We run talking host figures on exhibition stands and reception desks, and keep them in service with our own staff.
We need a realistic female android head on a display bust, which speaks and moves its face.

1. We need 100 a year.
2. The head has the size of an adult woman's, 200 to 250 mm from chin to crown.
3. It stands free on a table, on a footing at most 300 mm across, and is no taller than 700 mm. One person carries it, so it weighs 7 kg at most.
4. Ten motions are driven separately: head turn, nod, both eyes sideways, both eyes up and down, each upper lid, the inner brows, each mouth corner, and the jaw.
5. The head turns at least 35° each way. It nods at least 15° each way, also while turned or speaking. The eyes move 25° sideways and 15° up and down each way. A lid shuts within 0.2 s. Each mouth corner moves 5 mm.
6. It wears a wig of 0.2 kg. Without the wig, visitors should see the works from behind.
7. The face is soft, and our staff change it by hand, without tools.
8. Speech and motion commands come by Bluetooth from an app on a phone.
9. Supply is our 24 V adapter with a 5.5 x 2.1 mm plug. The figure draws 82 W at most. One switch on it stops every motion.
10. The public will touch it, indoors. A finger caught by the nodding head must not be pressed with more than 15 N.
11. It stays standing on a table tilted by 10°.
12. The head lifts off the stand for repair, and any single drive can be replaced with hand tools.

The designer's answer:

**What the head has to carry**

1. **Load cases.** I allow 1.3 kg for the nodding head and 0.2 kg for the wig. If all of it sat 60 mm ahead of the nod axis, it would need 1.5 × 9.81 × 0.06 = 0.9 N m. With the neck drives, about 1.9 kg turns at a radius of some 70 mm, or 0.01 kg m². Starting at 50 rad/s² takes 0.5 N m.

**A neck with two crossing axes**

2. **Turn.** A standard servo gives 0.8 N m rated, which is enough. Hanging the head on its output shaft would load that shaft with the 0.9 N m as well. So two 12 x 24 x 6 bearings on a steel neck post carry a milled aluminium block. Their centres are 12 mm apart, so each sees about 0.9 / 0.012 = 75 N. The servo's spline has 0.5 mm of room beneath it, so it only turns the head.
3. **Nod.** The same servo directly on the axis would fall short, with 0.8 N m against 0.9. A 30 mm lever and a rod pull on the chassis 73.4 mm from the axis instead. That gives about 2.4:1 at the least, or 1.9 N m rated and 5.8 at stall. Two 5 x 13 x 4 bearings carry the chassis on trunnions.

**One chassis for eight small drives**

4. **Frame.** Two 3 mm aluminium plates stand 56 mm apart, with an eye frame and a mouth frame between them. Eight dowels locate these, so each unit is built and adjusted on the bench.
5. **Eyes.** Two servos for each eye would make four axes where two are asked for. One cradle tilts both eyes, and a tie bar turns them together. The eyeballs are 30 mm across and 60 mm apart.
6. **Lids.** Each is a 1.2 mm nylon shell, 0.3 mm off the eyeball, with its own micro servo. Geared down 1.5:1 on average, it covers 45° at 400°/s in 0.11 s.
7. **Brows, mouth and jaw.**
   - The brow rocker has 0.19 N m at 37 mm, about 5 N at its pads.
   - Each mouth corner rides on a 3 mm steel stem in a 20 mm guide. It has 9 N rated, against an estimated 4.5 N from the skin.
   - The jaw has 0.9 N m rated, against an estimated 0.7 N m from the skin when wide open. It is driven on its right side only, so a wall and two webs stiffen it.

**A face that comes off by hand**

8. **Skin.** A rigid face could not smile, and screws would need tools. I choose poured platinum silicone of Shore 00-30, about 4.5 mm thick over most of the skull. Twenty-one magnet pairs hold it to the skull and eight more move it. The moving ones stand 1.5 mm deep in cups, whose rims drag them sideways. Each magnet in the skin is bonded to a 12 mm tab of mesh, which the silicone flows through. The slit between the lips ends in 2 mm round holes, each inside a horseshoe of mesh against tearing.
9. **Back of the head.** A printed nylon cap would hide the works. A clear PETG dome with a 1.8 mm wall shows them and carries the wig. It flares toward its tips, so that it leaves its forming tool.

**Standing free**

10. **Base.** A clamp would need a table edge. A steel disc of 250 x 8 mm weighs 3.1 kg, half of the whole. A 30 x 2 mm aluminium tube carries the bust, which is a nylon shell with silicone over foam.

**Power, touch and cables**

11. **Supply.** A box on the base holds the socket, a 4 A fuse and the switch. A regulator in the head makes 6 V for the servos. With all ten stalled, plus logic and sound, they draw 12.2 A.
12. **Touch.** Each servo has a shunt watched by a current monitor. The processor backs off a servo that draws more than its move needs. A monitor can also cut the servos' rail by itself, about 0.9 s into a stall.
13. **Cables.** One 6 mm cable hangs in a loop behind the neck and takes up turn and nod. It unplugs behind the bust. Inside the head, only the two neck servos' leads cross the nod.

**Making, at 100 a year**

- Sintered PA12: skull, jaw, frames, cradle, lids, carriers and bust shell. There are many shapes in small numbers, so moulds would not pay. Bores and seats for steel pins are reamed, since printed ones are too rough. Closed spaces need a way out for powder.
- Resin printing: eyes, teeth, gums and forehead cover, where smoothness, colour or clarity counts. Supports stand on hidden faces.
- Laser cutting: base, side plates, pitch mount and mesh. The pitch mount is then bent once.
- Turning: neck post, tube plugs, trunnions, spacers, eye shaft and jaw bushes.
- Milling: yaw block, in two set-ups, with its side holes drilled in a jig.
- Moulding: face, chest skin, foam and tongue. The dome is thermoformed.
- Sawing: the tube, which is then drilled and powder-coated.
- Soldering: the controller and the audio board.
- Bought: servos, horns, ball links, bearings, magnets, regulator, speakers and fasteners.

**Assembly and service**

1. Fit the feet, foot plug, tube, socket box and top plug to the base.
2. Bond the foam into the shell and pour the skin over it. Slide the bust over the tube and bolt it.
3. Press the bearings onto the neck post, slide the yaw block over them, and add both neck servos.
4. Build the eye and mouth units on the bench.
5. Hang the right plate, dowel both units to it, and close them with the left plate. Fit the rods, jaw and leads.
6. Lower the post into the top plug and tighten one set screw.
7. Fit the skull, speakers, cable ties and dome, then lay on the face.

To take the head off, unplug the cable, loosen the set screw and lift. A cross pin restores its direction.

**Check against the brief**

- Volume: met. No process needs a longer run.
- Head size: met, about 223 mm.
- Footing and height: met, 250 mm and about 620 mm. The cable loop reaches about 190 mm behind the tube, past the base.
- Mass: met by estimate, 6.2 kg.
- Ten separate motions: met.
- Head turn: met, 40° each way.
- Nod: missed in part. It is 20° with the jaw shut and the head within 17° of the front. The chin would meet the bust beyond that, so the controller stops it at 13° over a shoulder, 15° with the jaw open, and 5° with both. The neck must grow, post and bust alike, and also get slimmer, since the open jaw would strike its sides over a shoulder. Both are to be worked out until 15° is free in every case, within the 80 mm left below 700 mm.
- Eyes: met, 30° sideways and 20° up and down.
- Lid: met on the servo's rating, 0.11 s. To be tested under load.
- Mouth corners: to be tested. The carriers move 6 mm, but they hold the skin about 14 mm beside the slit's ends, so the lips may follow by less.
- Wig and view of the works: met for the load and the view. Nothing on the dome fastens the wig, so its hold during a nod is to be tested.
- Face change by hand: met. Its life is to be tested, since the skin between jaw and mouth corner stretches by an estimated 55 % in a wide smile.
- Bluetooth and speech: to be tested. The controller, the audio board and two 28 mm speakers are in the head, but the firmware is separate work.
- Supply: to be tested. 12.2 × 6 = 73 W, or 81 W through a regulator of 90 % efficiency. That efficiency is assumed, and leaves only 1 W.
- Stop switch: met for the drives. It cuts the 24 V. There are no brakes, so whether the head then sinks is to be tested.
- Caught finger: missed. Backing off should hold the nape to about 12 N, but this rests on the firmware, which is still to be tested. With the head tilted right back, the linkage gears about 4.2:1, so a stalled servo would press there with 2.4 × 4.2 / 0.06 = 168 N until the monitor cuts it. The nod's rod must become a sprung link that yields below 15 N at the nape, or 15 × 0.06 = 0.9 N m. The head's weight can take all of that, so a spring must balance it first; both are still to be sized.
- Tilt of 10°: met. With everything above the base taken at 500 mm, the centre of mass is 255 mm up and shifts 45 mm. About 15 mm of forward offset comes on top, against 76 mm to the line between the feet.
- Head off, drives replaceable: met with hand tools. All eight small servos are screwed on from between the plates, so the chassis is opened for them.

Other weak spots:

- With the centre of mass 15 mm forward, a push from behind of 6.2 × 9.81 × 61 / 616 = 6 N at the crown tips the figure. Even a 300 mm base at the full 7 kg would tip at 7 × 9.81 × 150 / 616 = 17 N at most, so the base has four 5.5 mm holes between its feet for 5 x 30 mm wood screws into the table, to be used wherever visitors reach it. Standing free, as the brief asks, it keeps this risk. That stays open: the buyer must still be asked whether every figure within visitors' reach may be screwed down.
- The one-sided jaw drive leaves an estimated 0.7 mm between the two sides of the jawline.
- An eye held fast while its servo stalls overloads the small arm that carries it, until the rail is cut. The arm and its fixing must be strengthened to bear the stall; their sizes are still to be worked out.

The sprung rod with its balance, the longer, slimmer neck and the stronger eye arms are still missing from the model below. All three hold up its release.

design.py (build123d, millimetres) builds the pieces and their assembly, and ends with product, the parts list, where each made piece names the folder of its shop programs. Its other words: bodies: what moves as one, the first standing still; joins: how the copies of a body hold; joints: a tree, each at 0 in the pose drawn; flexible: thin and springy; stops: copies that meet at the end of a range; loops: pins that close a linkage; followers: pushed along until they touch; cables: drawn only; order: each copy with the way it comes from, and how far; show: about six seconds of the product at work; pushed: stays until it is moved on; bends: pressed aside as the other moves; limbs: a latch, tab or flap that bends as part of its piece; yearly: how many are made in a year; spec: the ratings, loads, sizes and flows of such a product; drives: what moves each axis; tools: tool points with their payload. Part 1 of 4:

FILE: design.py
"""Android head with ten servo axes, on a V-shaped display bust and pole."""
import functools
import math
from bisect import bisect
from collections import defaultdict

from build123d import *


# Head coordinates: origin on the yaw axis at the eye line, the face toward -y, the robot's left at +x.
EYE_LINE = 500  # above the table
BUST_TURN = -17
EYE_X, EYE_Y, EYE_R = 30, -80, 15
LIP_Z, LIP_HALF = -62, 26

# ---------------------------------------------------------------- sculpted forms
CROWN, CHIN = 119, -107
HEAD_ROWS = [  # z, half width, front, widest, back, fullness of the front
    (CROWN, 0, 8, 8, 8, 2.0), (116, 21, -16, 7, 30, 2.0), (106, 38, -42, 6, 52, 2.1), (88, 54, -69, 2, 72, 2.2),
    (62, 64, -90, -5, 86, 2.4), (42, 66.3, -98, -9, 91, 2.6), (20, 66.7, -101, -8, 90, 2.8), (0, 66.7, -100, -6, 85, 2.9),
    (-25, 65.7, -101, -5, 74, 2.85), (-48, 62.5, -103, -8, 55, 2.65), (-66, 55.5, -103, -18, 28, 2.35), (-80, 47, -100.5, -32, 0, 2.15),
    (-92, 35.5, -100, -50, -26, 2.05), (-102, 19.5, -97, -70, -53, 2.0), (CHIN, 0, -84, -84, -84, 2.0)]
NOSE_ROWS = [  # z, height, half width, the share of it that spreads into the cheek
    (-49, 0, 7, 0), (-45.5, 0.6, 6.5, 0), (-43, 2.6, 6.2, 0), (-40.5, 8.4, 7, 0), (-37.5, 15, 8.2, 0), (-34, 19, 9.2, 0.02), (-29.5, 20.4, 9.4, 0.08),
    (-24, 18.2, 8.6, 0.18), (-17, 13.8, 7.8, 0.28), (-10, 9.4, 7.4, 0.32), (-2, 4.8, 7.4, 0.25), (6, 1.5, 8.2, 0.1), (14, 0.3, 10, 0), (22, 0, 10, 0)]
LIP_ROWS = [  # x, the upper lip's border, the lower lip's border, half of the gap, fullness
    (0, -53.2, -75.5, 1.5, 1), (2.5, -52.4, -75.5, 1.55, 1), (5, -51.8, -75.3, 1.6, 0.98), (9, -52.8, -74.5, 1.45, 0.92), (14, -55.2, -72.3, 1.1, 0.77),
    (19, -58, -68.3, 0.75, 0.53), (23, -60.2, -64.8, 0.45, 0.26), (LIP_HALF, -61.3, -62.7, 0.3, 0.07), (30, -61.7, -62.3, 0.1, 0)]
ORBIT = [(26, 2, 17, 13, -8), (15, 0, 7, 10, -2.6)]  # swells and hollows: x, z, half width, half height, height
CHEEKS = [(35, 18, 19, 9, 2), (37, -25, 19, 18, 3.6), (26, -44, 11, 13, 1.2), (27, -61.6, 3.6, 4, -1.6), (0, -47.5, 2.6, 4.5, -0.5),
          (0, -80.5, 14, 4.5, -0.6), (0, -93, 14, 9, 1.8), (30, -10, 14, 6, 0.9)]
ALA = (8.3, -33.8, 6.2, 6.4, 10)
NOSTRIL = (7.2, -38.6, 2.7, 1.7, -8)
LID_FOLD_R = EYE_R + 4
SKIN, SKULL_WALL, SKIN_GAP = 4.5, 2.2, 0.2


def smooth(rows):
    """A natural cubic spline through rows (s, a, b, ...): gives [a, b, ...] at any s, and holds the end values beyond."""
    rows = sorted(rows)
    s, count = [r[0] for r in rows], len(rows)
    bends = []
    for column in range(1, len(rows[0])):
        v, m, u = [r[column] for r in rows], [0.0] * count, [0.0] * count
        for i in range(1, count - 1):
            share = (s[i] - s[i - 1]) / (s[i + 1] - s[i - 1])
            pivot = share * m[i - 1] + 2
            kink = (v[i + 1] - v[i]) / (s[i + 1] - s[i]) - (v[i] - v[i - 1]) / (s[i] - s[i - 1])
            m[i], u[i] = (share - 1) / pivot, (6 * kink / (s[i + 1] - s[i - 1]) - share * u[i - 1]) / pivot
        for i in range(count - 2, -1, -1):
            m[i] = m[i] * m[i + 1] + u[i]
        bends.append(m)

    def at(value):
        value = min(max(value, s[0]), s[-1])
        i = min(bisect(s, value), count - 1)
        h = s[i] - s[i - 1]
        a, b = (s[i] - value) / h, (value - s[i - 1]) / h
        return [a * rows[i - 1][k + 1] + b * rows[i][k + 1] + ((a ** 3 - a) * m[i - 1] + (b ** 3 - b) * m[i]) * h * h / 6 for k, m in enumerate(bends)]
    return at


def graded(marks):
    """Values from the first mark to the last; each mark is (value, step there), and the step changes evenly between them."""
    values = [marks[0][0]]
    while values[-1] < marks[-1][0]:
        (a, p), (b, q) = next(pair for pair in zip(marks, marks[1:]) if values[-1] < pair[1][0])
        values.append(values[-1] + p + (q - p) * (values[-1] - a) / (b - a))
    return [values[0] + (v - values[0]) * (marks[-1][0] - values[0]) / (values[-1] - values[0]) for v in values]


def all_round(marks):
    """Angles from the back round the front to the back, mirrored about the front."""
    half = graded(marks)
    return [-a for a in half[:0:-1]] + half


def swell(x, z, bumps):
    """The height of bell-shaped swells, each with its mirror image."""
    return sum(h * math.exp(-((z - cz) / rz) ** 2) * sum(math.exp(-((x - s * cx) / rx) ** 2) for s in ((1, -1) if cx else (1,))) for cx, cz, rx, rz, h in bumps)


def blend(a, b, radius):
    """The greater of two heights, with a fillet where they cross."""
    return max(a, b) + max(radius - abs(a - b), 0) ** 2 / (4 * radius)


def oval(angle, half, front, widest, back, fullness):
    """The point of a level section at that angle from the front, and how far it faces the front."""
    s, c = math.sin(math.radians(angle)), math.cos(math.radians(angle))
    n = fullness if c > 0 else 2.1
    r = (abs(s) ** n + abs(c) ** n) ** (-1 / n)
    ahead = min(max(r * c / 0.6, 0), 1)
    return half * r * s, widest - r * c * (widest - front if c > 0 else back - widest), ahead * ahead * (3 - 2 * ahead)


def skinned(rings, ruled=False):
    """A loft through rings of points; the first and the last ring are flat."""
    return Solid.make_loft([Wire([Edge.make_spline(ring[:-1], periodic=True, parameters=list(range(len(ring))))]) for ring in rings], ruled)


def latitude(z):
    """The angle from the chin (0) to the crown (180) at that height."""
    return math.degrees(math.acos(1 - 2 * (z - CHIN) / (CROWN - CHIN)))


head_row = smooth([(latitude(z), *rest) for z, *rest in HEAD_ROWS])
nose_row, lip_row = smooth(NOSE_ROWS), smooth(LIP_ROWS)


def nose_height(x, z):
    height, half, spread = nose_row(z)
    ridge = max(height, 0) * ((1 - spread) * math.exp(-abs(x / half) ** 2.2) + spread * math.exp(-(x / half / 1.8) ** 2))
    cx, cz, rx, rz, h = ALA
    wing = h * math.exp(-(((abs(x) - cx) / rx) ** 2 + ((z - cz) / rz) ** 2) ** (1.3 + 0.7 / (1 + math.exp((z - cz) / 2))))
    return (abs(ridge) ** 2.6 + wing ** 2.6) ** (1 / 2.6) + swell(x, z + 0.35 * (NOSTRIL[0] - abs(x)), [NOSTRIL])


def lip_height(x, z):
    top, bottom, _, full = lip_row(abs(x))
    border, rise, parting, crest, edge, fade = (top, 7.8, 0.18, 0.82, 0.88, 5.6) if z > LIP_Z else (bottom, 8, 0.26, 0.42, 0.32, 2.4)
    across = abs((z - LIP_Z) / (border - LIP_Z))
    if across < crest:
        share = 1 - (1 - parting) * (1 - across / crest) ** 1.8
    elif across < 1:
        share = 1 - (1 - edge) * ((across - crest) / (1 - crest)) ** 2.2
    else:
        share = edge * math.exp(-(abs(z - border) / fade) * 1.1)
    return rise * max(full, 0) * share


def head_point(lat, angle, face=False):
    """A point of the plain head with its eye hollows, or of the face with all its features."""
    z = CHIN + (CROWN - CHIN) * (1 - math.cos(math.radians(lat))) / 2
    x, y, ahead = oval(angle, *head_row(lat))
    out = -y + ahead * swell(x, z, ORBIT)
    if face and ahead:
        out += ahead * (swell(x, z, CHEEKS) + nose_height(x, z) + lip_height(x, z))
        off = math.hypot(abs(x) - EYE_X, z) - 0.8 * LID_FOLD_R
        fold = math.sqrt(LID_FOLD_R ** 2 - (off + 0.8 * LID_FOLD_R) ** 2) if off < 0 else 0.6 * LID_FOLD_R - off * 4 / 3 - off ** 2 / 8
        out = blend(out, fold - EYE_Y - 1, 5)
    return Vector(x, -out, z)


def angle_at(x, z):
    """The angle from the front at which the head is so far from its middle."""
    half, _, _, _, n = head_row(latitude(z))
    share = abs(x) / half
    return math.copysign(math.degrees(math.atan2(share, (1 - share ** n) ** (1 / n))), x)


def inset_point(point, u, v, depth, step=0.05):
    """The point that lies so deep under a surface, and the outward normal there."""
    normal = (point(u, v + step) - point(u, v - step)).cross(point(u + step, v) - point(u - step, v)).normalized()
    return point(u, v) - normal * depth, normal


def levelled(grid):
    for k in (0, -1):
        z = sum(p.Z for p in grid[k]) / len(grid[k])
        grid[k] = [Vector(p.X, p.Y, z) for p in grid[k]]
    return grid


def on_head(z, angle, depth=SKIN + SKIN_GAP / 2, surface=head_point):
    """A place so deep under the plain head's surface, with its z pointing outward."""
    point, normal = inset_point(surface, latitude(z), angle, depth)
    return Location(Plane(point, x_dir=Vector(0, 0, 1).cross(normal), z_dir=normal))


@functools.cache
def face_form():
    lats = graded([(1, 2), (30, 1.6), (42, 0.55), (70, 0.45), (78, 0.75), (98, 0.75), (112, 3), (179, 4)])
    angles = all_round([(0, 0.9), (20, 1), (50, 1.6), (75, 4), (110, 8), (180, 12)])
    return skinned([[head_point(lat, a, True) for a in angles] for lat in lats])


@functools.cache
def head_form(depth, surface=head_point):
    """The plain head, so far under the skin's outside."""
    lats = graded([(2, 4), (60, 4), (75, 2.5), (100, 2.5), (115, 5), (179, 5)])
    angles = all_round([(0, 3.5), (55, 4), (90, 8), (180, 8)])
    return skinned(levelled([[inset_point(surface, lat, a, depth)[0] for a in angles] for lat in lats]))


# The ear: rings round the bowl, in a plane that stands off the head.
EAR_AT, EAR_FLARE, EAR_LEAN, EAR_TIP = (69.5, -13, -21.5), 22, 12, 6.5
EAR_PLACE = Pos(*EAR_AT) * Rot(0, EAR_TIP, 0) * Rot(0, 0, -EAR_FLARE) * Rot(-EAR_LEAN, 0, 0)
EAR_ROWS = [  # angle from the front over the top, radius, height of the helix, of the antihelix, where the bowl ends
    (0, 12, 1.5, 2.8, 0.45), (45, 17, 3, 1.2, 0.5), (75, 27, 4, 2, 0.42), (100, 32, 4, 3, 0.4), (130, 27.5, 4, 3.4, 0.45), (180, 18, 3.6, 3.6, 0.52),
    (225, 19, 2.6, 3.2, 0.55), (258, 26.5, 2, 2.8, 0.46), (280, 27, 1.6, 2, 0.5), (315, 16, 1, 1.6, 0.55)]
ear_row = smooth([(a + turn, *rest) for turn in (-360, 0, 360) for a, *rest in EAR_ROWS])


@functools.cache
def ear_form():
    columns = []
    for angle in range(0, 361, 8):
        radius, helix, anti, bowl = ear_row(angle)
        rim = min(2.6 / radius, (1 - bowl) / 3.6)
        front = 5 * (1 + math.cos(math.radians(angle))) / 2
        section = [(0.04, -2.6), (0.5 * bowl, -2.2), (0.82 * bowl, -0.6), (bowl, anti - 0.9), (bowl + 0.25 * (1 - 2 * rim - bowl), anti),
                   (1 - 2.3 * rim, anti - 0.45 * helix), (1 - 1.6 * rim, helix - 0.7), (1 - 0.8 * rim, helix), (1, helix - 2), (1 - 0.5 * rim, -1.8 - front),
                   (0.76, -5 - front), (0.62, -9 - 0.8 * front), (0.55, -17)]
        along = smooth([(k, *p) for k, p in enumerate(section)])
        way = math.radians(angle)
        columns.append([(EAR_PLACE * Pos(h, -f * radius * math.cos(way), f * radius * math.sin(way))).position for f, h in (along(k / 2) for k in range(2 * len(section) - 1))])
    return skinned([list(ring) for ring in zip(*columns)])


# The bust, in its own coordinates: the head's, turned by BUST_TURN.
NECK_TOP, BUST_TIP, CHEST_SKIN = -64, -300, 4
TORSO_ROWS = [  # z, half width, front, widest, back, fullness
    (-314, 124, -31.5, 20, 103, 3), (-275, 124, -33.5, 20, 100.5, 3), (-240, 124, -36, 20, 98, 3), (-205, 124, -37.5, 18, 95.5, 3), (-170, 123, -37, 14, 89.5, 3),
    (-145, 121, -34, 7, 78, 2.7), (-128, 113, -29.5, 0, 64, 2.1), (-119, 99, -27.5, -3, 56, 1.75), (-114, 82.5, -27, -2, 53, 1.6), (-109.5, 67, -26, 1, 51, 1.55),
    (-102.5, 53.5, -25.5, 4, 49, 1.6), (-93, 45.5, -26, 4, 46, 1.7), (-83, 42, -26, 3, 44, 1.85), (-73, 37, -24, 3, 40, 2), (-66.5, 29, -18.5, 2, 30, 2),
    (NECK_TOP - 0.3, 17, -13, 1, 17, 2), (NECK_TOP, 7, -7, 0, 7, 2)]
V_ROWS = [(-322, 27.5), (BUST_TIP, 28.3), (-275, 31), (-242, 36), (-210, 45), (-177, 56.5), (-140, 71), (-113, 85), (-90, 100)]  # z, half width over the flanks
BREAST_ROWS = [(-320, 10, 2.4), (-295, 11.5, 2.4), (-270, 12.5, 2.6), (-245, 11, 3.6), (-222, 7, 8), (-200, 3, 16), (-175, 0.6, 22), (-150, 0, 25)]  # z, height, half width of the cleft
COLLAR_ROWS = [(0, -147, 0), (8, -145, 0.7), (16, -141, 1.7), (30, -135.5, 2), (50, -131, 2), (70, -127, 1.6), (100, -123, 0.6)]  # the collarbone: x, z, height
THROAT = [(0, -135, 9, 11, -3.2), (42, -122, 16, 7, -1.4), (45, -151, 22, 12, -1.2)]
torso_steps = [0]
for upper, lower in zip(TORSO_ROWS[1:], TORSO_ROWS):
    torso_steps.append(torso_steps[-1] + math.hypot(upper[0] - lower[0], 0.6 * (upper[1] - lower[1])))
torso_row = smooth([(s, *row) for s, row in zip(torso_steps, TORSO_ROWS)])
breast_row, collar_row = smooth(BREAST_ROWS), smooth(COLLAR_ROWS)


def torso_point(s, angle, carved=True):
    z, *section = torso_row(s)
    x, y, ahead = oval(angle, *section)
    height, cleft = breast_row(z)
    cleft = cleft if carved else max(cleft, 9) + 4
    out = height * (1 - math.exp(-(math.hypot(x, 0.45 * cleft) - 0.45 * cleft) / (2.4 * cleft))) * 1.1
    line, bone = collar_row(abs(x))
    tendon = 9 + 0.5 * (z + 138)
    relief = bone * math.exp(-((z - line) / 7) ** 2) + swell(x, z, THROAT) + 1.8 * math.exp(-((abs(x) - tendon) / 7) ** 2 - ((z + 116) / 20) ** 2)
    out += relief if carved else swell(x, z, [(cx, cz, 1.4 * rx, 1.4 * rz, 0.8 * h) for cx, cz, rx, rz, h in THROAT])
    return Vector(x, y - ahead * out, z)


@functools.cache
def torso_form():
    steps = graded([(0, 6), (130, 6), (160, 2.5), (torso_steps[-1], 2.5)])
    angles = all_round([(0, 0.45), (4, 0.7), (20, 2.4), (60, 4), (100, 6), (180, 9)])
    return skinned([[torso_point(s, a) for a in angles] for s in steps])


plain_torso = functools.partial(torso_point, carved=False)


@functools.cache
def torso_core(depth=CHEST_SKIN, top=torso_steps[-1] - 0.1):
    """The torso so far under its outside, without the fine relief."""
    steps = graded([(0.1, 10), (130, 10), (160, 4), (top, 4)])
    angles = all_round([(0, 2), (20, 4), (100, 7), (180, 9)])
    return skinned(levelled([[inset_point(plain_torso, s, a, depth)[0] for a in angles] for s in steps]))


# ---------------------------------------------------------------- helpers for plain features
UP, DOWN, LEFT, RIGHT, BACK, FRONT = (0, 0, 1), (0, 0, -1), (1, 0, 0), (-1, 0, 0), (0, 1, 0), (0, -1, 0)
SIDES = (1, -1)
STANDING = (Align.CENTER, Align.CENTER, Align.MIN)
CUT = Mode.SUBTRACT
PILOT_22, PILOT_29 = 1.75, 2.3  # for thread-forming screws of 2.2 and 2.9
PIN_D, PIN_SEAT, PIN_BORE = 3, 2.92, 3.05  # steel pins and shafts, and the reamed bores in plastic that grip them or run on them


def facing(at, z_way, x_way=None):
    return Location(Plane(at, x_dir=x_way, z_dir=z_way))


def block(x0, x1, y0, y1, z0, z1):
    return Solid.make_box(abs(x1 - x0), abs(y1 - y0), abs(z1 - z0), Plane((min(x0, x1), min(y0, y1), min(z0, z1))))


def peg(d, at, way, length):
    return Solid.make_cylinder(d / 2, length, Plane(at, z_dir=way))


def sunk(place, d, top, depth):
    """A round room or boss on a place's axis, from top above it to depth under it."""
    return Solid.make_cylinder(d / 2, top + depth, Plane((0, 0, -depth))).moved(place)


def ball(radius, at=(0, 0, 0), way=UP):
    return Solid.make_sphere(radius, Plane(at, z_dir=way))


def both(shape):
    return [shape, shape.mirror(Plane.YZ)]


def outline(points, radius=0):
    face = Face(Wire.make_polygon([(*p, 0) for p in points]))
    return face.fillet_2d(radius, face.vertices()) if radius else face


def across(points, x0, x1, radius=0):
    """A prism along x on an outline of (y, z) points."""
    return Solid.extrude(Plane.YZ.offset(x0) * outline(points, radius), (x1 - x0, 0, 0))


def upright(points, z0, z1, radius=0):
    return Solid.extrude(Pos(0, 0, z0) * outline(points, radius), (0, 0, z1 - z0))


def ahead_of(points, y0, y1, radius=0):
    """A prism along y on an outline of (x, z) points."""
    return Solid.extrude(Plane.XZ.offset(-y0) * outline(points, radius), (0, y1 - y0, 0))


def mirrored(points):
    return [*points, *((-a, b) for a, b in reversed(points) if a)]


def turned(profile):
    """A solid of revolution about z from (diameter, z) points."""
    return Solid.revolve(Face(Wire.make_polygon([(d / 2, 0, z) for d, z in profile])), 360, Axis.Z)


def polar(centre, radius, angle):
    return centre[0] + radius * math.cos(math.radians(angle)), centre[1] + radius * math.sin(math.radians(angle))


# ---------------------------------------------------------------- standard parts
PAN = {2: (4, 1.6), 2.2: (4.2, 1.8), 2.9: (5.5, 2.4), 3: (5.6, 2.4)}  # head: diameter, height
CAP = {2: (3.8, 2), 3: (5.5, 3)}
BUTTON = {3: (5.7, 1.65), 5: (9.5, 2.75)}
NUTS = {3: (5.5, 2.4), 5: (8, 4.7), 8: (13, 4)}  # across flats, height
NYLON_COLLAR = {3: 1.6, 5: 1.5}


def make_screw(d, length, heads):
    head, high = heads[d]
    crown = [(head, high - 0.2), (head - 0.4, high)] if heads is CAP else [(head, (0.45 if heads is PAN else 0.2) * high), (0.85 * head, 0.72 * high), (0.55 * head, high)]
    tip = [(0.2 * d, -length), (d, 0.8 * d - length)] if d % 1 else [(0.76 * d, -length), (d, 0.12 * d - length)]
    with BuildPart() as p:
        add(turned([(0, -length), *tip, (d, 0), (head, 0), *crown, (0, high)]))
        with BuildSketch(Plane.XY.offset(high)):
            if heads is PAN:
                Rectangle(0.5 * head, 0.22 * d)
                Rectangle(0.22 * d, 0.5 * head)
            else:
                RegularPolygon(0.4 * d if heads is CAP else 0.3 * d, 6, major_radius=False)
        extrude(amount=-0.55 * high, mode=CUT)
    return p.part


def make_countersunk(d, length):
    with BuildPart() as p:
        add(turned([(0, -length), (0.8 * d, -length), (d, 0.1 * d - length), (d, -0.62 * d), (2.24 * d, 0), (0, 0)]))
        with BuildSketch():
            RegularPolygon(d / 3, 6, major_radius=False)
        extrude(amount=-0.44 * d, mode=CUT)
    return p.part


def make_hexagon(d, flats, high):
    with BuildPart() as p:
        with BuildSketch():
            RegularPolygon(flats / 2, 6, major_radius=False)
            Circle(d / 2, mode=CUT)
        extrude(amount=high)
    return p.part


def make_locking_nut(d):
    flats, high = NUTS[d]
    with BuildPart() as p:
        add([make_hexagon(d, flats, high), turned([(d, high), (0.94 * flats, high), (0.8 * flats, high + NYLON_COLLAR[d]), (d, high + NYLON_COLLAR[d])])])
    return p.part


def make_ring(bore, outside, z0, z1):
    with BuildPart() as p:
        add(turned([(bore, z0), (outside, z0), (outside, z1), (bore, z1)]))
    return p.part


def make_pin(d, z0, z1, lead=0.2):
    with BuildPart() as p:
        add(peg(d, (0, 0, z0), UP, z1 - z0))
        chamfer(p.edges().filter_by(GeomType.CIRCLE), lead)
    return p.part


def make_turned(profile):
    with BuildPart() as p:
        add(turned(profile))
    return p.part


def make_tie(length, width, shift=0, strap=1):
    """A cable tie round a bundle of that section, which runs along z."""
    with BuildPart() as p:
        with BuildSketch(Pos(shift, 0)):
            RectangleRounded(length + 2 * strap, width + 2 * strap, 0.3 + strap)
            with Locations((length / 2 + 2.5, 0)):
                RectangleRounded(4, 4.4, 0.5)
            RectangleRounded(length, width, 0.1, mode=CUT)
        extrude(amount=1.25, both=True)
    return p.part


def make_anchor_tie(deep, wide, seat, strap=1):
    """Round wires so deep and wide, and round the seat of that thickness on which they lie."""
    return make_tie(deep + seat + 0.1, wide + 0.1, (deep - seat) / 2, strap)


def make_clip():  # DIN 6799, for a groove of 2.3
    with BuildPart() as p:
        with BuildSketch():
            Circle(3)
            Circle(1.15, mode=CUT)
            Polygon((0, -0.97), (3, -1.6), (3, 1.6), (0, 0.97), align=None, mode=CUT)
        extrude(amount=0.6)
    return p.part


# ---------------------------------------------------------------- servos, horns and ball links
# A servo's origin lies on its shaft, under its tabs; the shaft points to +z and the case lies toward -x.
# Its rating at 6 V: N m rated, N m at stall, degrees a second. amps: at stall. core: a wire of its lead, over the insulation.
MICRO = dict(name="Micro servo", case=(-17, 6), half=6, bottom=-17, tab=2, deck=6, boss=(11.6, 9.5), ears=4.75, holes=[(-19.5, 0), (8.5, 0)], hole=2.3,
             spline=(4.8, 21, 13), screw=2, rating=(0.07, 0.23, 600), amps=0.7, core=1)
MINI = dict(name="Mini servo", case=(-23, 7), half=7, bottom=-20, tab=2, deck=6, boss=(12.6, 9.5), ears=5.5, holes=[(-26, 0), (10, 0)], hole=2.3,
            spline=(4.8, 21, 13), screw=2, rating=(0.3, 0.9, 460), amps=1.8, core=1.3)
STANDARD = dict(name="Servo", case=(-30, 10), half=10, bottom=-26, tab=2.5, deck=10, boss=(13, 12), ears=7, holes=[(x, y) for x in (-34, 14) for y in (5, -5)], hole=3.6,
                spline=(5.9, 25, 16), screw=3, rating=(0.8, 2.4, 375), amps=2.2, core=1.3)
SERVO_PLAY, LEAD_NOTCH = 0.2, (2.5, 4.2)  # round a case in its window; depth and width of the notch that passes a lead
HORN_HOLES, HORN_TOP, HORN_ARM = (7, 10, 13), 14, 2.5
LEVER_HOLES, LEVER_TOP = (18, 24, 30), 18
LINKS = {2: dict(ball=2.4, high=6, eye=7, wide=3.2, shank=4, reach=13, rod=7), 3: dict(ball=3.2, high=8, eye=10, wide=4.4, shank=5.5, reach=19, rod=11)}


def spline(kind, z0, z1):
    d, teeth, _ = kind["spline"]
    return upright([polar((0, 0), d / 2 - 0.25 * (k % 2), 180 * k / teeth) for k in range(2 * teeth)], z0, z1)


def make_servo_case(kind):
    (x0, x1), half, (boss, top) = kind["case"], kind["half"], kind["boss"]
    with BuildPart() as p:
        add(block(x0, x1, -half, half, kind["bottom"], kind["deck"]))
        fillet(p.edges().filter_by(Axis.Z), 1)
        add(block(x0 - kind["ears"], x1 + kind["ears"], 0.5 - half, half - 0.5, 0, kind["tab"]))
        add([peg(boss, (0, 0, 0), UP, top), peg(boss / 2, (-0.55 * boss, 0, 0), UP, top - 0.5)])
        add([peg(kind["hole"], (*at, -1), UP, 5) for at in kind["holes"]], mode=CUT)
        add(peg(kind["spline"][0] + 0.06, (0, 0, top), DOWN, 5), mode=CUT)
    return p.part


def make_servo_output(kind):
    (d, _, tip), top = kind["spline"], kind["boss"][1]
    with BuildPart() as p:
        add(peg(d, (0, 0, top - 5), UP, 5.3))
        add(spline(kind, top, tip))
        add(peg(kind["screw"], (0, 0, tip), DOWN, 6), mode=CUT)
    return p.part


def make_horn(kind, holes, top, arm):
    d, _, tip = kind["spline"]
    hub, end = d / 2 + 1.1 * (kind["screw"] - 1), kind["screw"] + 0.5
    with BuildPart() as p:
        with BuildSketch(Plane.XY.offset(top)):
            Polygon((0, -hub), (holes[-1], -end), (holes[-1], end), (0, hub), align=None)
            with Locations((holes[-1], 0)):
                Circle(end)
            with Locations(*[(r, 0) for r in holes]):
                Circle(kind["screw"] / 2, mode=CUT)
        extrude(amount=-arm)
        add(peg(2 * hub + 0.2, (0, 0, top), DOWN, top - kind["boss"][1] - 0.5))
        add([spline(kind, 0, tip), peg(kind["screw"] + 0.2, (0, 0, 0), UP, 20)], mode=CUT)
    return p.part


def make_link_ball(d):
    k = LINKS[d]
    with BuildPart() as p:
        add([ball(k["ball"]), peg(d + 1, (0, 0, -k["high"] / 2), UP, k["high"])])
        add(peg(d + 0.1, (0, 0, -5), UP, 10), mode=CUT)
    return p.part


def make_link_eye(d):
    k = LINKS[d]
    with BuildPart() as p:
        Cylinder(k["eye"] / 2, k["wide"])
        add([block(0, k["rod"], -d / 2 - 0.4, d / 2 + 0.4, -d / 2 - 0.2, d / 2 + 0.2), peg(k["shank"], (k["rod"] - 2, 0, 0), LEFT, k["reach"] - k["rod"] + 2)])
        add([ball(k["ball"] + 0.04), peg(d, (k["rod"] - 1, 0, 0), LEFT, 20)], mode=CUT)
    return p.part


# ---------------------------------------------------------------- stand, in the bust's coordinates
FOOT_H, BASE_D, BASE_T, FEET_R = 5, 250, 8, 108
BASE_TOP = FOOT_H + BASE_T - EYE_LINE
POLE_D, POLE_WALL, POLE_FLANGE = 30, 2, 6
POLE_FOOT, POLE_TOP = BASE_TOP + POLE_FLANGE, -92
POLE_LENGTH = POLE_TOP - POLE_FOOT
SPIGOT_D, SPIGOT_L, PLUG_SCREW_AT = POLE_D - 2 * POLE_WALL - 0.2, 36, 20
BUST_BOLT_Z, SLEEVE_D, SLEEVE_L = -283, 8, 35
GROMMET_Z, GROMMET_HOLE = (BASE_TOP + 66, -304), 11
BOX_Y, BOX_SIZE, BOX_WALL, BOX_SCREW_X = 62, (76, 44, 26), 2, 43
BOX_FITTINGS = {"jack": (-24, 8.2), "fuse": (-3, 12.2), "switch": (21, (19.2, 12.9))}  # in the rear wall: x, hole
GLAND_Y = -10
BASE_HOLES = [(s * BOX_SCREW_X, BOX_Y) for s in SIDES]
TABLE_HOLE_D, TABLE_HOLES = 5.5, [polar((0, 0), FEET_R, 90 * k) for k in range(4)]  # between the feet, for wood screws of 5 x 30 into the table
FOOT_THREAD = 23
FOOT_PLUG = [(8, 0), (55, 0), (56, 0.5), (56, POLE_FLANGE - 2), (52, POLE_FLANGE), (SPIGOT_D, POLE_FLANGE), (SPIGOT_D, POLE_FLANGE + SPIGOT_L - 1), (SPIGOT_D - 2, POLE_FLANGE + SPIGOT_L),
             (9, POLE_FLANGE + SPIGOT_L), (9, FOOT_THREAD), (8, FOOT_THREAD - 0.3)]
# The head stands in a bore of 12 H7: its collar sets the height, a cross pin in a slot the yaw's zero, and a set screw in a groove locks it
HEAD_SEAT, HEAD_BORE, PLUG_NOSE_D = -48, 12, 22
CROSS_PIN_Z, CROSS_PIN_L, CROSS_SLOT, LOCK_Z = HEAD_SEAT - 3, 20, (3.05, 5), HEAD_SEAT - 10  # the slot's width and depth
PLUG_TOP = HEAD_SEAT - POLE_TOP
TOP_PLUG = [(13, -SPIGOT_L), (SPIGOT_D - 2, -SPIGOT_L), (SPIGOT_D, 1 - SPIGOT_L), (SPIGOT_D, 0), (POLE_D, 0), (POLE_D, 4), (PLUG_NOSE_D, 4), (PLUG_NOSE_D, PLUG_TOP - 0.5), (PLUG_NOSE_D - 1, PLUG_TOP),
            (HEAD_BORE + 0.8, PLUG_TOP), (HEAD_BORE, PLUG_TOP - 0.4), (HEAD_BORE, 0.3), (13, 0)]
POLE_HOLES = [(5.5, z, way) for z in (PLUG_SCREW_AT, POLE_LENGTH - PLUG_SCREW_AT) for way in (FRONT, BACK)]
POLE_HOLES += [(SLEEVE_D + 0.1, BUST_BOLT_Z - POLE_FOOT, way) for way in (LEFT, RIGHT)] + [(GROMMET_HOLE, z - POLE_FOOT, BACK) for z in GROMMET_Z]


def make_base():
    with BuildPart() as p:
        Cylinder(BASE_D / 2, BASE_T, align=STANDING)
        add([turned([(0, 0), (18.4, 0), (9, 4.7), (9, BASE_T), (0, BASE_T)]), *(peg(3, (*at, 0), UP, BASE_T) for at in BASE_HOLES)], mode=CUT)
        add([peg(TABLE_HOLE_D, (*at, 0), UP, BASE_T) for at in TABLE_HOLES], mode=CUT)
    return p.part


def make_foot_plug():
    with BuildPart() as p:
        add(turned(FOOT_PLUG))
        add(peg(5, (0, -20, POLE_FLANGE + PLUG_SCREW_AT), BACK, 40), mode=CUT)
    return p.part


def make_top_plug():
    half, deep = CROSS_SLOT[0] / 2, CROSS_SLOT[1]
    with BuildPart() as p:
        add(turned(TOP_PLUG))
        add([peg(5, (0, -20, -PLUG_SCREW_AT), BACK, 40), peg(4, (0, 0, LOCK_Z - POLE_TOP), BACK, 20)], mode=CUT)
        add(across(mirrored([(half, PLUG_TOP - deep), (half, PLUG_TOP - 0.4), (half + 0.4, PLUG_TOP)]), -20, 20), mode=CUT)
    return p.part


def make_pole():
    with BuildPart() as p:
        Cylinder(POLE_D / 2, POLE_LENGTH, align=STANDING)
        Cylinder(POLE_D / 2 - POLE_WALL, POLE_LENGTH, align=STANDING, mode=CUT)
        add([peg(d, (0, 0, z), way, POLE_D) for d, z, way in POLE_HOLES], mode=CUT)
    return p.part


def make_grommet():
    """Seated in the pole's wall, on its back."""
    with BuildPart() as p:
        add(peg(GROMMET_HOLE + 3, (0, 8, 0), BACK, 9))
        add(turned([(POLE_D - 2 * POLE_WALL, -10), (POLE_D, -10), (POLE_D, 10), (POLE_D - 2 * POLE_WALL, 10)]), mode=CUT)
        add(peg(GROMMET_HOLE, (0, 8.5, 0), BACK, 8))
        add([peg(POLE_D - 2 * POLE_WALL - 2.4, (0, 0, -10), UP, 20), peg(7, (0, 0, 0), BACK, 20)], mode=CUT)
    return p.part


def make_socket_box():
    w, d, h = BOX_SIZE
    with BuildPart() as p:
        Box(w, d, h, align=STANDING)
        fillet(p.edges().filter_by(Axis.Z), 5)
        fillet(p.faces().sort_by(Axis.Z)[-1].edges(), 2.5)
        with BuildSketch():
            SlotCenterToCenter(2 * BOX_SCREW_X, 10)
        extrude(amount=3)
        with BuildSketch():
            RectangleRounded(w - 2 * BOX_WALL, d - 2 * BOX_WALL, 3)
        extrude(amount=h - BOX_WALL, mode=CUT)
        with BuildSketch(Plane.XZ.offset(-d / 2)):
            for x, hole in BOX_FITTINGS.values():
                with Locations((x, h / 2)):
                    Rectangle(*hole) if isinstance(hole, tuple) else Circle(hole / 2)
        extrude(amount=BOX_WALL, mode=CUT)
        add([peg(12.2, (0, GLAND_Y, h), DOWN, BOX_WALL), *(peg(3.4, (s * BOX_SCREW_X, 0, 0), UP, 3) for s in SIDES)], mode=CUT)
    return p.part


def make_gland():
    with BuildPart() as p:
        add([turned([(6.5, -8), (12, -8), (12, 12), (13.6, 12), (10, 15), (6.5, 15)]), make_hexagon(8, 15, 4), Pos(0, 0, 6) * make_hexagon(8, 15, 6)])
    return p.part


def make_line_socket():
    """For a plug of 5.5 x 2.1; its mouth lies on z = 0."""
    return make_turned([(0, -32), (7.5, -32), (9, -22), (11, -20), (11, 0), (5.5, 0), (5.5, -10), (0, -10)])


def make_line_plug():
    return make_turned([(0, -9.5), (5.5, -9.5), (5.5, 0), (11, 0), (11, 18), (9, 20), (7.5, 30), (0, 30)])


def make_switch():
    with BuildPart() as p:
        add([block(-10.5, 10.5, -7.5, 7.5, 0, 2), block(-9.5, 9.5, -6.35, 6.35, -11, 0), ahead_of([(-8.3, 2), (8.3, 2), (8.3, 5), (-8.3, 3)], -5, 5)])
        add([block(x - 0.4, x + 0.4, -2.4, 2.4, -17.1, -11) for x in (-3.5, 3.5)])
    return p.part


# ---------------------------------------------------------------- bust
FLANK, FLOOR, UNDERSIDE_RISE, TIP_Y = 2, 2.5, 30, -43
SOCKET_D, COLLAR_D, SOCKET_FOOT, SOCKET_TOP = 35.5, 39, BUST_BOLT_Z - 7.5, -232
SOCKET_GROOVE = (5.3, 18.3)  # half width and reach: the heads of the top plug's screws pass through
UNDERSIDE = Plane((0, TIP_Y, BUST_TIP), x_dir=LEFT).rotated((UNDERSIDE_RISE, 0, 0))
# Under the skin a ledge runs round the shell's whole rim. The silicone is poured round it and through its holes, into a bead below
LEDGE_T, LEDGE_W, BEAD_T, BEAD_W, KEY_D = 2, 7, 2.5, 10, 3
KEY_ANGLES = (11.2, 12.2, 13.7, 16, 18.5, 21.5, 25, 30, 42, 80, 112, 131, 143, 150, 155, 158.5)  # from the front; the holes lie about 20 apart
NECK_FOOT, FOAM_GLUE, RELEASE = torso_steps[11], 0.05, 0.05  # a film of release wax keeps the silicone off the paint
LINE_JOINT = Location(UNDERSIDE) * facing((0, 140, -6.4), BACK, LEFT)  # the mouth of the supply socket, in a clip under the floor


def vee(inset):
    """What lies between the bust's two hollow flanks."""
    left, right = ([Vector(s * (half - inset), -90, z) for z, half in V_ROWS] for s in SIDES)
    over = [left[-1], Vector(left[-1].X, -90, 0), Vector(right[-1].X, -90, 0), right[-1]]
    edges = [Edge.make_spline(left), *Wire.make_polygon(over, close=False).edges(), Edge.make_spline(right[::-1]), Edge.make_line(right[0], left[0])]
    return Solid.extrude(Face(Wire(edges)), (0, 210, 0))


def over_underside(low, high=400):
    return block(-150, 150, -60, 400, low, high).moved(Location(UNDERSIDE))


def chest_room(inset, low):
    return (vee(inset) & over_underside(low)).solid()


def key_hole(angle):
    """Through the middle of the left ledge, where it lies at that angle from the front."""
    flank, low, high = smooth(V_ROWS), 0, NECK_FOOT
    while high - low > 0.05:
        s = (low + high) / 2
        point, normal = inset_point(plain_torso, s, angle, CHEST_SKIN + LEDGE_T / 2)
        low, high = (s, high) if point.X > flank(point.Z)[0] - FLANK - LEDGE_W / 2 else (low, s)
    return sunk(facing(point, normal), KEY_D, LEDGE_T, LEDGE_T)


@functools.cache
def shell_rim():
    """The floor and the ledge, which reach into the flanks."""
    with BuildPart() as p:
        add(torso_core())
        add(torso_core(CHEST_SKIN + LEDGE_T, NECK_FOOT) & over_underside(FLOOR), mode=CUT)
        add(chest_room(FLANK / 2, 0), mode=Mode.INTERSECT)
        add(chest_room(FLANK + LEDGE_W, FLOOR + LEDGE_W), mode=CUT)
        add([hole for angle in KEY_ANGLES for hole in both(key_hole(angle))], mode=CUT)
    return p.part


def foam_form(gap):
    """So far from flanks and floor, with a rebate all round for ledge and bead."""
    return (torso_core() & chest_room(FLANK + BEAD_W, FLOOR + BEAD_W)) + (torso_core(CHEST_SKIN + LEDGE_T + BEAD_T, NECK_FOOT) & chest_room(FLANK + gap, FLOOR + gap))


def make_bust_shell():
    half, reach = SOCKET_GROOVE
    with BuildPart() as p:
        add(torso_form())
        add(chest_room(0, 0), mode=Mode.INTERSECT)
        add(vee(FLANK), mode=CUT)
        add(shell_rim())
        add(peg(COLLAR_D, (0, 0, SOCKET_FOOT), UP, 2 * (BUST_BOLT_Z - SOCKET_FOOT)))
        add([peg(SOCKET_D, (0, 0, SOCKET_TOP), DOWN, SOCKET_TOP - SOCKET_FOOT), upright(mirrored([(half + 2.5, -reach - 2.5), (half + 2.5, reach + 2.5)]), SOCKET_FOOT, SOCKET_TOP, 3)])
        add([peg(POLE_D + 0.5, (0, 0, SOCKET_TOP), DOWN, 90), upright(mirrored([(half, -reach), (half, reach)]), BUST_TIP, SOCKET_TOP, 1)], mode=CUT)
        add([peg(SLEEVE_D + 0.2, (-25, 0, BUST_BOLT_Z), LEFT, 50), *both(peg(11, (SLEEVE_L / 2, 0, BUST_BOLT_Z), LEFT, 3))], mode=CUT)
        add([sunk(LINE_JOINT, 14, -4, 14), block(-3.5, 3.5, -7.5, -4, -14, -4).moved(LINE_JOINT)])
        add([sunk(LINE_JOINT, 11, 0, 20), upright(mirrored([(5, 0), (5, 2.8), (7, 6), (7, 9)]), -20, 0).moved(LINE_JOINT)], mode=CUT)
    return p.part


def foam_pockets():
    return [upright(mirrored([(21, -21), (21, 28)]), -320, SOCKET_TOP + 1, 9), peg(POLE_D + 7, (0, 0, -250), UP, 255 + POLE_TOP), peg(PLUG_NOSE_D + 0.4, (0, 0, -100), UP, 50)]


def make_chest_foam():
    """Open-cell polyurethane, sanded all over, so that the silicone soaks into its pores."""
    with BuildPart() as p:
        add(foam_form(FOAM_GLUE))
        add(foam_pockets(), mode=CUT)
    return p.part


def make_chest_skin():
    """Poured over the foam and the shell's ledge, once they are bonded together."""
    with BuildPart() as p:
        add(torso_form())
        add(chest_room(FLANK + RELEASE, RELEASE), mode=Mode.INTERSECT)
        add(foam_form(-FLANK / 4), mode=CUT)
        add(shell_rim(), mode=CUT)
        add(peg(PLUG_NOSE_D + 0.4, (0, 0, NECK_TOP - 12), UP, 20), mode=CUT)
    return p.part


# ---------------------------------------------------------------- pan and tilt unit
PITCH_Z = -14
YAW_BEARINGS = (-44, -32)  # two 6901, 12 x 24 x 6
POST_END, POST_TOP, POST_FLAT, JOURNAL_D = -84, -18, 3, 12.005  # 12 k5
POST_D, POST_GROOVE_D, CROSS_PIN_SEAT = HEAD_BORE - 0.03, 9.6, 2.98
POST = [(0, POST_END), (POST_D - 2, POST_END), (POST_D, POST_END + 1), (POST_D, LOCK_Z - 2.5), (POST_GROOVE_D, LOCK_Z - 2.5), (POST_GROOVE_D, LOCK_Z + 2.5), (POST_D, LOCK_Z + 2.5),
        (POST_D, HEAD_SEAT), (15, HEAD_SEAT), (15, YAW_BEARINGS[0]), (JOURNAL_D, YAW_BEARINGS[0]), (JOURNAL_D, -26.7), (11, -26.2), (8, -26.2), (8, POST_TOP - 0.5), (7, POST_TOP), (0, POST_TOP)]
BEARING_SPACER, OUTER_SPACER = ([(bore, 0), (d - 0.6, 0), (d, 0.3), (d, 5.7), (d - 0.6, 6), (bore, 6)] for bore, d in ((12.1, 15), (21, 23.9)))  # between the inner and the outer rings, of one length
BLOCK_D, BLOCK_Y, BLOCK_HALF, BLOCK_FRONT = 64, 10, 27, -18
SPLINE_ROOM = 0.5  # under the yaw servo's spline, in the coupler: the bearings carry the head, and the servo only turns it
BLOCK_LUGS, BLOCK_DECK, BLOCK_UNDER, BLOCK_POCKET = 5, -1.5, -20, -12
BLOCK_BOSS_D, BLOCK_BORE, BLOCK_LIP, BLOCK_SEAT = 35.6, 24.01, 20, YAW_BEARINGS[1] + 6  # 24 H7: the outer rings slide in
BLOCK_SLOT, BLOCK_RECESS, SERVO_POCKET = 11, (-7, 31), (11, -11, 31, 3.5)
RETAINERS = [(s * 14.75, 0) for s in SIDES]
YAW_SERVO = facing((0, 0, BLOCK_DECK + STANDARD["tab"]), DOWN, FRONT)
YAW_SERVO_HOLES = [(y, -x) for x, y in STANDARD["holes"]]
DECK_HOLES = [(-20, -1.5), (-20, 23.5)]
SET_SCREW_Z, TAPPED_DEPTH, TRUNNION_SEAT, TRUNNION_TAPPED = -22.5, 8, 3, 13
PLATE_X, PLATE_T, PITCH_SEAT = 28, 3, 12.99
PLATE_OUT = PLATE_X + PLATE_T
TRUNNION = [(3.2, -2.8), (4.4, -2.8), (4.98, -2.5), (4.98, 0), (7.2, 0), (7.2, 1), (5, 1), (5, 4.6), (4.4, 4.9), (3.2, 4.9)]
MOUNT_X, MOUNT_T, MOUNT_BEND = -13, 2, 2
PITCH_SHAFT = (40, 40)
MOUNT_FOOT = (-6, 28, -26)  # from y, to y, out to x
MOUNT_OUTLINE = [(28, 8), (40, 8), (60, 27), (60, 54), (0, 54), (0, 31), (-6, 28)]
PITCH_SERVO = facing((MOUNT_X, *PITCH_SHAFT), RIGHT, BACK)
PITCH_SERVO_HOLES = [(PITCH_SHAFT[0] + x, PITCH_SHAFT[1] + y) for x, y in STANDARD["holes"]]


def make_neck_post():
    with BuildPart() as p:
        add(turned(POST))
        add([block(-5, 5, -5, -POST_FLAT, -26.2, POST_TOP), peg(CROSS_PIN_SEAT, (-10, 0, CROSS_PIN_Z), LEFT, 20)], mode=CUT)
    return p.part


def make_bearing_spacer():
    return make_turned(BEARING_SPACER)


def make_outer_spacer():
    return make_turned(OUTER_SPACER)


def make_trunnion():
    return make_turned(TRUNNION)


def make_coupler():
    """Takes the 25-tooth spline of a standard servo, and a shaft of 8."""
    with BuildPart() as p:
        add(turned([(8, BLOCK_SEAT), (15, BLOCK_SEAT), (15, -11.8), (3.2, -11.8), (3.2, -17.5), (8, -17.5)]))
        add([spline(STANDARD, 0, STANDARD["spline"][2] + SPLINE_ROOM).moved(YAW_SERVO), peg(4, (0, 0, SET_SCREW_Z), FRONT, 10)], mode=CUT)
    return p.part


def block_outline():
    with BuildSketch() as s:
        with Locations((0, BLOCK_Y)):
            Circle(BLOCK_D / 2)
        with Locations((0, BLOCK_FRONT + 40)):
            Rectangle(2 * BLOCK_HALF, 80, mode=Mode.INTERSECT)
    return s.sketch


def make_yaw_block():
    half, y0, y1, corner = SERVO_POCKET
    with BuildPart() as p:
        extrude(Pos(0, 0, BLOCK_UNDER) * block_outline(), BLOCK_LUGS - BLOCK_UNDER)
        add(peg(BLOCK_BOSS_D, (0, 0, BLOCK_UNDER), DOWN, BLOCK_UNDER - YAW_BEARINGS[0]))
        add([block(-BLOCK_SLOT, BLOCK_SLOT, -30, 50, BLOCK_DECK, 10), block(-40, 40, *BLOCK_RECESS, BLOCK_DECK, 10)], mode=CUT)
        add(upright(mirrored([(half, y0), (half, y1)]), BLOCK_POCKET, 0, corner), mode=CUT)
        add(turned([(0, 0), (BLOCK_LIP, 0), (BLOCK_LIP, BLOCK_SEAT), (BLOCK_BORE, BLOCK_SEAT), (BLOCK_BORE, YAW_BEARINGS[0] + 0.3), (BLOCK_BORE + 0.6, YAW_BEARINGS[0]), (0, YAW_BEARINGS[0])]), mode=CUT)
        add([peg(3, (*at, BLOCK_DECK), DOWN, TAPPED_DEPTH) for at in YAW_SERVO_HOLES + DECK_HOLES] + [peg(3, (*at, YAW_BEARINGS[0]), UP, TAPPED_DEPTH) for at in RETAINERS], mode=CUT)
        add([peg(d, (s * BLOCK_HALF, 0, PITCH_Z), (-s, 0, 0), deep) for s in SIDES for d, deep in ((5, TRUNNION_SEAT), (3, TRUNNION_TAPPED))], mode=CUT)
    return p.part


def mount_blank(low):
    """The upright wall with the servo's window and a notch for its lead, from its lower edge up."""
    with BuildSketch() as s:
        Polygon((MOUNT_FOOT[0], low), (MOUNT_FOOT[1], low), *MOUNT_OUTLINE, align=None)
        fillet(s.vertices().filter_by(lambda v: v.Y > low + 1), 2.5)
        with Locations((PITCH_SHAFT[0] + sum(STANDARD["case"]) / 2, PITCH_SHAFT[1])):
            RectangleRounded(40.6, 20.6, 0.8, mode=CUT)
        with Locations((PITCH_SHAFT[0] + STANDARD["case"][1] + 0.3, PITCH_SHAFT[1])):
            RectangleRounded(2 * LEAD_NOTCH[0], LEAD_NOTCH[1], 0.8, mode=CUT)
    return s.sketch


def make_pitch_mount():
    y0, y1, toe = MOUNT_FOOT
    centre = (MOUNT_X - MOUNT_BEND, BLOCK_DECK + MOUNT_T + MOUNT_BEND)
    with BuildPart() as p:
        extrude(Plane.YZ.offset(MOUNT_X) * mount_blank(centre[1]), MOUNT_T)
        add([peg(3.4, (MOUNT_X, *at), LEFT, MOUNT_T) for at in PITCH_SERVO_HOLES], mode=CUT)
        with BuildSketch(Plane.XZ.offset(-y0)):
            with Locations(centre):
                Circle(MOUNT_BEND + MOUNT_T)
                Circle(MOUNT_BEND, mode=CUT)
                Rectangle(10, 10, align=(Align.MIN, Align.MAX), mode=Mode.INTERSECT)
        extrude(amount=y0 - y1)
        add(block(toe, centre[0], y0, y1, BLOCK_DECK, BLOCK_DECK + MOUNT_T))
        add([peg(3.4, (x, y, BLOCK_DECK), UP, MOUNT_T) for x, y in DECK_HOLES], mode=CUT)
    return p.part


# ---------------------------------------------------------------- chassis; (y, z) places on its side plates
CORNER_SHAFT, JAW_SHAFT, LID_SHAFT = (-31, -4), (-35.5, -29.5), (-37, 32)
JAW_PIVOT, PITCH_PIN = (-20, -46), (-22, 56)
EYE_FRAME_Y, MOUTH_FRAME_Y = -34, -48.5
EYE_FRAME_SCREWS, EYE_FRAME_DOWELS = ([(EYE_FRAME_Y, z) for z in pair] for pair in ((66.5, 73.5), (59.5, 80.5)))
MOUTH_FRAME_SCREWS, MOUTH_FRAME_DOWELS = ([(MOUTH_FRAME_Y, z) for z in pair] for pair in ((-44.5, -37), (-52, -29.5)))
LUG_T, DOWEL_L, DOWEL_HOLE = 8, 10, 3.02  # the dowels are pressed into the frames, and slide into the plates' reamed holes
FRONT_SPACERS, REAR_SPACERS, SPACER_L = [(-18, 25)], [(17, -20), (17, -35)], 18
BOARD_T, BOARD_SPACER = 1.6, 4
CONTROLLER_AT, CONTROLLER_SIZE = (17, 36), (58, 50)
CONTROLLER_HOLES = [(u * 26, v * 18) for u in SIDES for v in SIDES]

AUDIO_AT, AUDIO_SIZE, AUDIO_HOLES = (7, 28), (32, 23), [(-13, 8.5), (13, -8.5)]
REGULATOR_SIZE, REGULATOR_EARS = (26, 20, 16), 16.5
# The supply cable's end lies along the right plate's tail, and is tied round its edge and through a hole
SHEATH_AT, SHEATH_LEAN, CABLE_D = (31.5, 28), 25, 6
TAIL_EDGE, TAIL_HOLE = polar(SHEATH_AT, CABLE_D / 2, SHEATH_LEAN), polar(SHEATH_AT, -CABLE_D / 2 - 0.9, SHEATH_LEAN)
PLATE_FRONT = [(-28, 85), (-40, 85), (-45, 56), (-45, 18), (-41, 12), (-41, -9), (-53, -29), (-53, -59), (-27, -59), (-14, -53), (0, -42), (23, -42)]
PLATE_REAR = {1: [(23, 6), (47, 14), (47, 23), (32, 23), (20, 16), (-2, 16), (-2, 49), (47, 49), (47, 58), (-15, 58)],  # open behind the controller's aerial
              -1: [(23, -13), (8, -3), (-1, 7), (-1, 18), *(polar(TAIL_EDGE, s * 7, SHEATH_LEAN - 90) for s in SIDES), (23.5, 40), (-15, 40), (-15, 62)]}


def plate_servos(side):
    """Each servo's kind and shaft, and whether its case lies above (1) or below (-1) it."""
    return [(MICRO, LID_SHAFT, 1), (MICRO, CORNER_SHAFT, 1)] + [(MINI, JAW_SHAFT, -1)] * (side < 0)


def plate_holes(side):
    """Drilled holes by kind."""
    (y0, z0), board = (CONTROLLER_AT, CONTROLLER_HOLES) if side > 0 else (AUDIO_AT, AUDIO_HOLES)
    tapped = [(y, z - way * x) for kind, (y, z), way in plate_servos(side) for x, _ in kind["holes"]] + [(y0 + side * u, z0 + v) for u, v in board]
    return {"tapped": tapped, "clear": [JAW_PIVOT, *EYE_FRAME_SCREWS, *MOUTH_FRAME_SCREWS] + [PITCH_PIN, TAIL_HOLE] * (side < 0), "sunk": FRONT_SPACERS + REAR_SPACERS, "dowel": EYE_FRAME_DOWELS + MOUTH_FRAME_DOWELS}


def plate_blank(side):
    """The lid's servo slides into a slot from the front; the others look through their windows from inside. No lead passes the plate."""
    with BuildSketch() as s:
        add(outline(PLATE_FRONT + PLATE_REAR[side], 3))
        for kind, (y, z), way in plate_servos(side):
            (x0, x1), opened = kind["case"], 10 * ((y, z) == LID_SHAFT)
            with Locations((y - opened / 2, z - way * (x0 + x1) / 2)):
                RectangleRounded(2 * (kind["half"] + SERVO_PLAY) + opened, x1 - x0 + 2 * SERVO_PLAY, 0.8, mode=CUT)
        fillet(s.vertices().filter_by(lambda v: abs(v.X - PLATE_FRONT[2][0]) < 0.01 and LID_SHAFT[1] - 7 < v.Y < LID_SHAFT[1] + 18), 1)
    return s.sketch


def frame_holes(screws, dowels):
    """In both ends of a frame that stands between the plates."""
    return [peg(d, (s * PLATE_X, *at), (-s, 0, 0), LUG_T + 1) for s in SIDES for d, spots in ((PILOT_29, screws), (PIN_SEAT, dowels)) for at in spots]


def make_side_plate(side):
    holes = plate_holes(side)
    sink = turned([(0, 0), (6.9, 0), (3.4, 1.75), (3.4, PLATE_T), (0, PLATE_T)])
    with BuildPart() as p:
        extrude(plate_blank(side), PLATE_T)
        add([peg(d, (*at, 0), UP, PLATE_T) for d, spots in ((2, holes["tapped"]), (3.4, holes["clear"]), (DOWEL_HOLE, holes["dowel"]), (PITCH_SEAT, [(0, PITCH_Z)])) for at in spots], mode=CUT)
        add([sink.moved(facing((*at, PLATE_T * (side < 0)), (0, 0, side))) for at in holes["sunk"]], mode=CUT)
    return p.part


def make_left_plate():
    return make_side_plate(1)


def make_right_plate():
    return make_side_plate(-1)


def make_board(size, holes, pins=()):
    with BuildPart() as p:
        with BuildSketch():
            RectangleRounded(*size, 2)
            with Locations(*holes):
                Circle(1.1, mode=CUT)
            if pins:
                with Locations(*pins):
                    Circle(0.5, mode=CUT)
        extrude(amount=BOARD_T)
    return p.part


POWER_AT, LINE_OUT_AT, LINE_IN_AT, SPEAKER_SOCKETS, SOCKET_H = (-8.5, 19.8), (13, 21), (3, -7.5), [(-12, 1.5), (-12, -6)], 5
HEADER_AT, PIN_PITCH, HEADER_H, PLUG_H = (-12, -3), 2.54, 2.5, 12  # servo plugs: three pins at 2.54
HEADER_ROWS = [(4.5 - k) * PIN_PITCH for k in range(10)]
HEADER_PINS = [(k * PIN_PITCH, v) for v in HEADER_ROWS for k in (-1, 0, 1)]


def make_controller():
    return make_board(CONTROLLER_SIZE, CONTROLLER_HOLES, [(HEADER_AT[0] + u, HEADER_AT[1] + v) for u, v in HEADER_PINS])


def make_audio_board():
    return make_board(AUDIO_SIZE, AUDIO_HOLES)


def make_servo_header():
    """A wall beside the pins has a rib for each plug's bevel."""
    wall, end = -4.05, 5 * PIN_PITCH
    with BuildPart() as p:
        add([block(wall, 1.5 * PIN_PITCH, -end, end, 0, HEADER_H), block(wall - 1, wall, -end, end, 0, HEADER_H + 7)])
        add([upright([(wall, v - 1.27), (wall + 0.65, v - 1.27), (wall, v - 0.62)], HEADER_H, HEADER_H + 7) for v in HEADER_ROWS])
        add([block(u - 0.32, u + 0.32, v - 0.32, v + 0.32, -3, HEADER_H + 6) for u, v in HEADER_PINS])
    return p.part


def make_regulator():
    w, h, high = REGULATOR_SIZE
    with BuildPart() as p:
        Box(2 * REGULATOR_EARS + 7, h, BOARD_T, align=STANDING)
        Box(w, h, high - 6, align=STANDING)
        with GridLocations((w - 1) / 6, 0, 7, 1):
            Box(1, h, high, align=STANDING)
        with GridLocations(2 * REGULATOR_EARS, 0, 2, 1):
            Hole(1.6)
    return p.part


def make_servo_plug():
    with BuildPart() as p:
        extrude(outline([(-3.3, -1.2), (3.9, -1.2), (3.9, 1.2), (-3.9, 1.2), (-3.9, -0.6)]), PLUG_H)  # the bevel is its key
        with Locations(*[(k * PIN_PITCH, 0, 0) for k in (-1, 0, 1)]):
            Box(0.64, 0.64, 7, align=STANDING, mode=CUT)
    return p.part


# ---------------------------------------------------------------- eye unit
EYE_AXIS = (EYE_Y, 0)
SPINE, KNUCKLE, KNUCKLE_OUT, ROCKER_OUT = 3, 2, 5.2, 10
EYE_SHAFT = [(0, -13.8), (2.6, -13.8), (3, -13.6), (3, -12.85), (2.3, -12.85), (2.3, -12.2), (3, -12.2)]
EYE_SHAFT += [(d, -z) for d, z in reversed(EYE_SHAFT)]
NOSE_Y, NOSE_SCREWS = -89.5, (13, -8)
EYE_PITCH_SHAFT, BROW_SHAFT, BROW_PIVOT = (-65, 49), (-51, 64), (-58, 28)
KEYHOLE = 4.5  # the eye pitch servo goes in so much lower, with its lead in a notch, and is then lifted to its holes
CROSSBAR = (EYE_FRAME_Y - 5, EYE_FRAME_Y + 5, 55.5, 77)
REGULATOR = facing((0, CROSSBAR[1], EYE_FRAME_SCREWS[0][1]), BACK, LEFT)
EYE_YAW_SHAFT, EYE_YAW_DECK = (0, -50), -6
CRADLE_TOP, CRADLE_UNDER, CRADLE_PIN = -0.2, -5.2, (-50, -9)
CRADLE_BAR, GIMBAL_SCREWS, GIMBAL_FOOT = (-64.5, -57.5), [(3.4, -61), (-3.4, -61)], 2
CRADLE_WEB = [(-74, CRADLE_TOP), (-62, CRADLE_TOP), (-62, EYE_YAW_DECK - 6), (-74, CRADLE_UNDER)]  # y, z: it joins the two arms, so that the rod doesn't roll the eyes
EYE_BACK, EYE_TAIL, TAIL_T, TIE_T = 7, 12, 3, 2
BONDED_INSERT = 3.05  # resin takes no heat-set insert
IRIS_D, IRIS_FLOOR, IRIS_T, PUPIL_D = 12.6, 11.6, 1.4, 4.6
LID_IN, LID_OUT, LID_EDGE, LID_REAR = EYE_R + 0.3, EYE_R + 1.5, 13, 117  # edges: degrees above the gaze
LID_HUB = (KNUCKLE_OUT + 0.2, 6.6)  # from x, length
LID_ROOT_R, LID_FILLET, LID_RIB_R = 6.2, 1.5, 16.9  # the link's screw passes over the rib
LID_RIB = [(0, LID_HUB[0]), (29, LID_HUB[0]), (29, 15.8), (2 * LID_RIB_R, 19.3), (2 * LID_RIB_R, EYE_X + 4), (26, EYE_X + 9), (0, EYE_X + 9)]  # diameter, x
LID_RIB_FRONT = [(0, 0), (-5, 3), (4.5, 18)]  # y, z: it stays behind skin and skull when the lid is shut
LID_HEEL = (10.5, 165)  # behind the root: radius, angle
LID_PIN = polar(EYE_AXIS, 19, 66)
LEVER_X = PLATE_X - HORN_TOP - LINKS[2]["high"]  # the face of a lid's lever
BROW_PAD, BROW_PIN = (11.5, 28), (-84, 33)
ROCKER_BAR, ROCKER_BEVEL = (-90.5, -84, 25.5, 37.5), (2, 5)  # from y, to y, from z, to z; the bevel clears the forehead
CUP_D, CUP_DEPTH, MAGNET_PLAY = 9.4, 1.5, 0.4  # sintered pockets come out small, and the magnets are bedded in epoxy
BALL_FACE = SPINE + HORN_TOP
# Three tongues on the eye frame bear the wires, each with a cable tie: its place (z along the wires, x toward them), and the wires' depth and width
TONGUE_T, TONGUE_ROOT, TIE_X = 2.5, 5.5, 30.5
BUNDLE_SEAT, BUNDLE_SIZE = facing((TIE_X, -12, 71.3), LEFT, BACK), (4, 14.2)
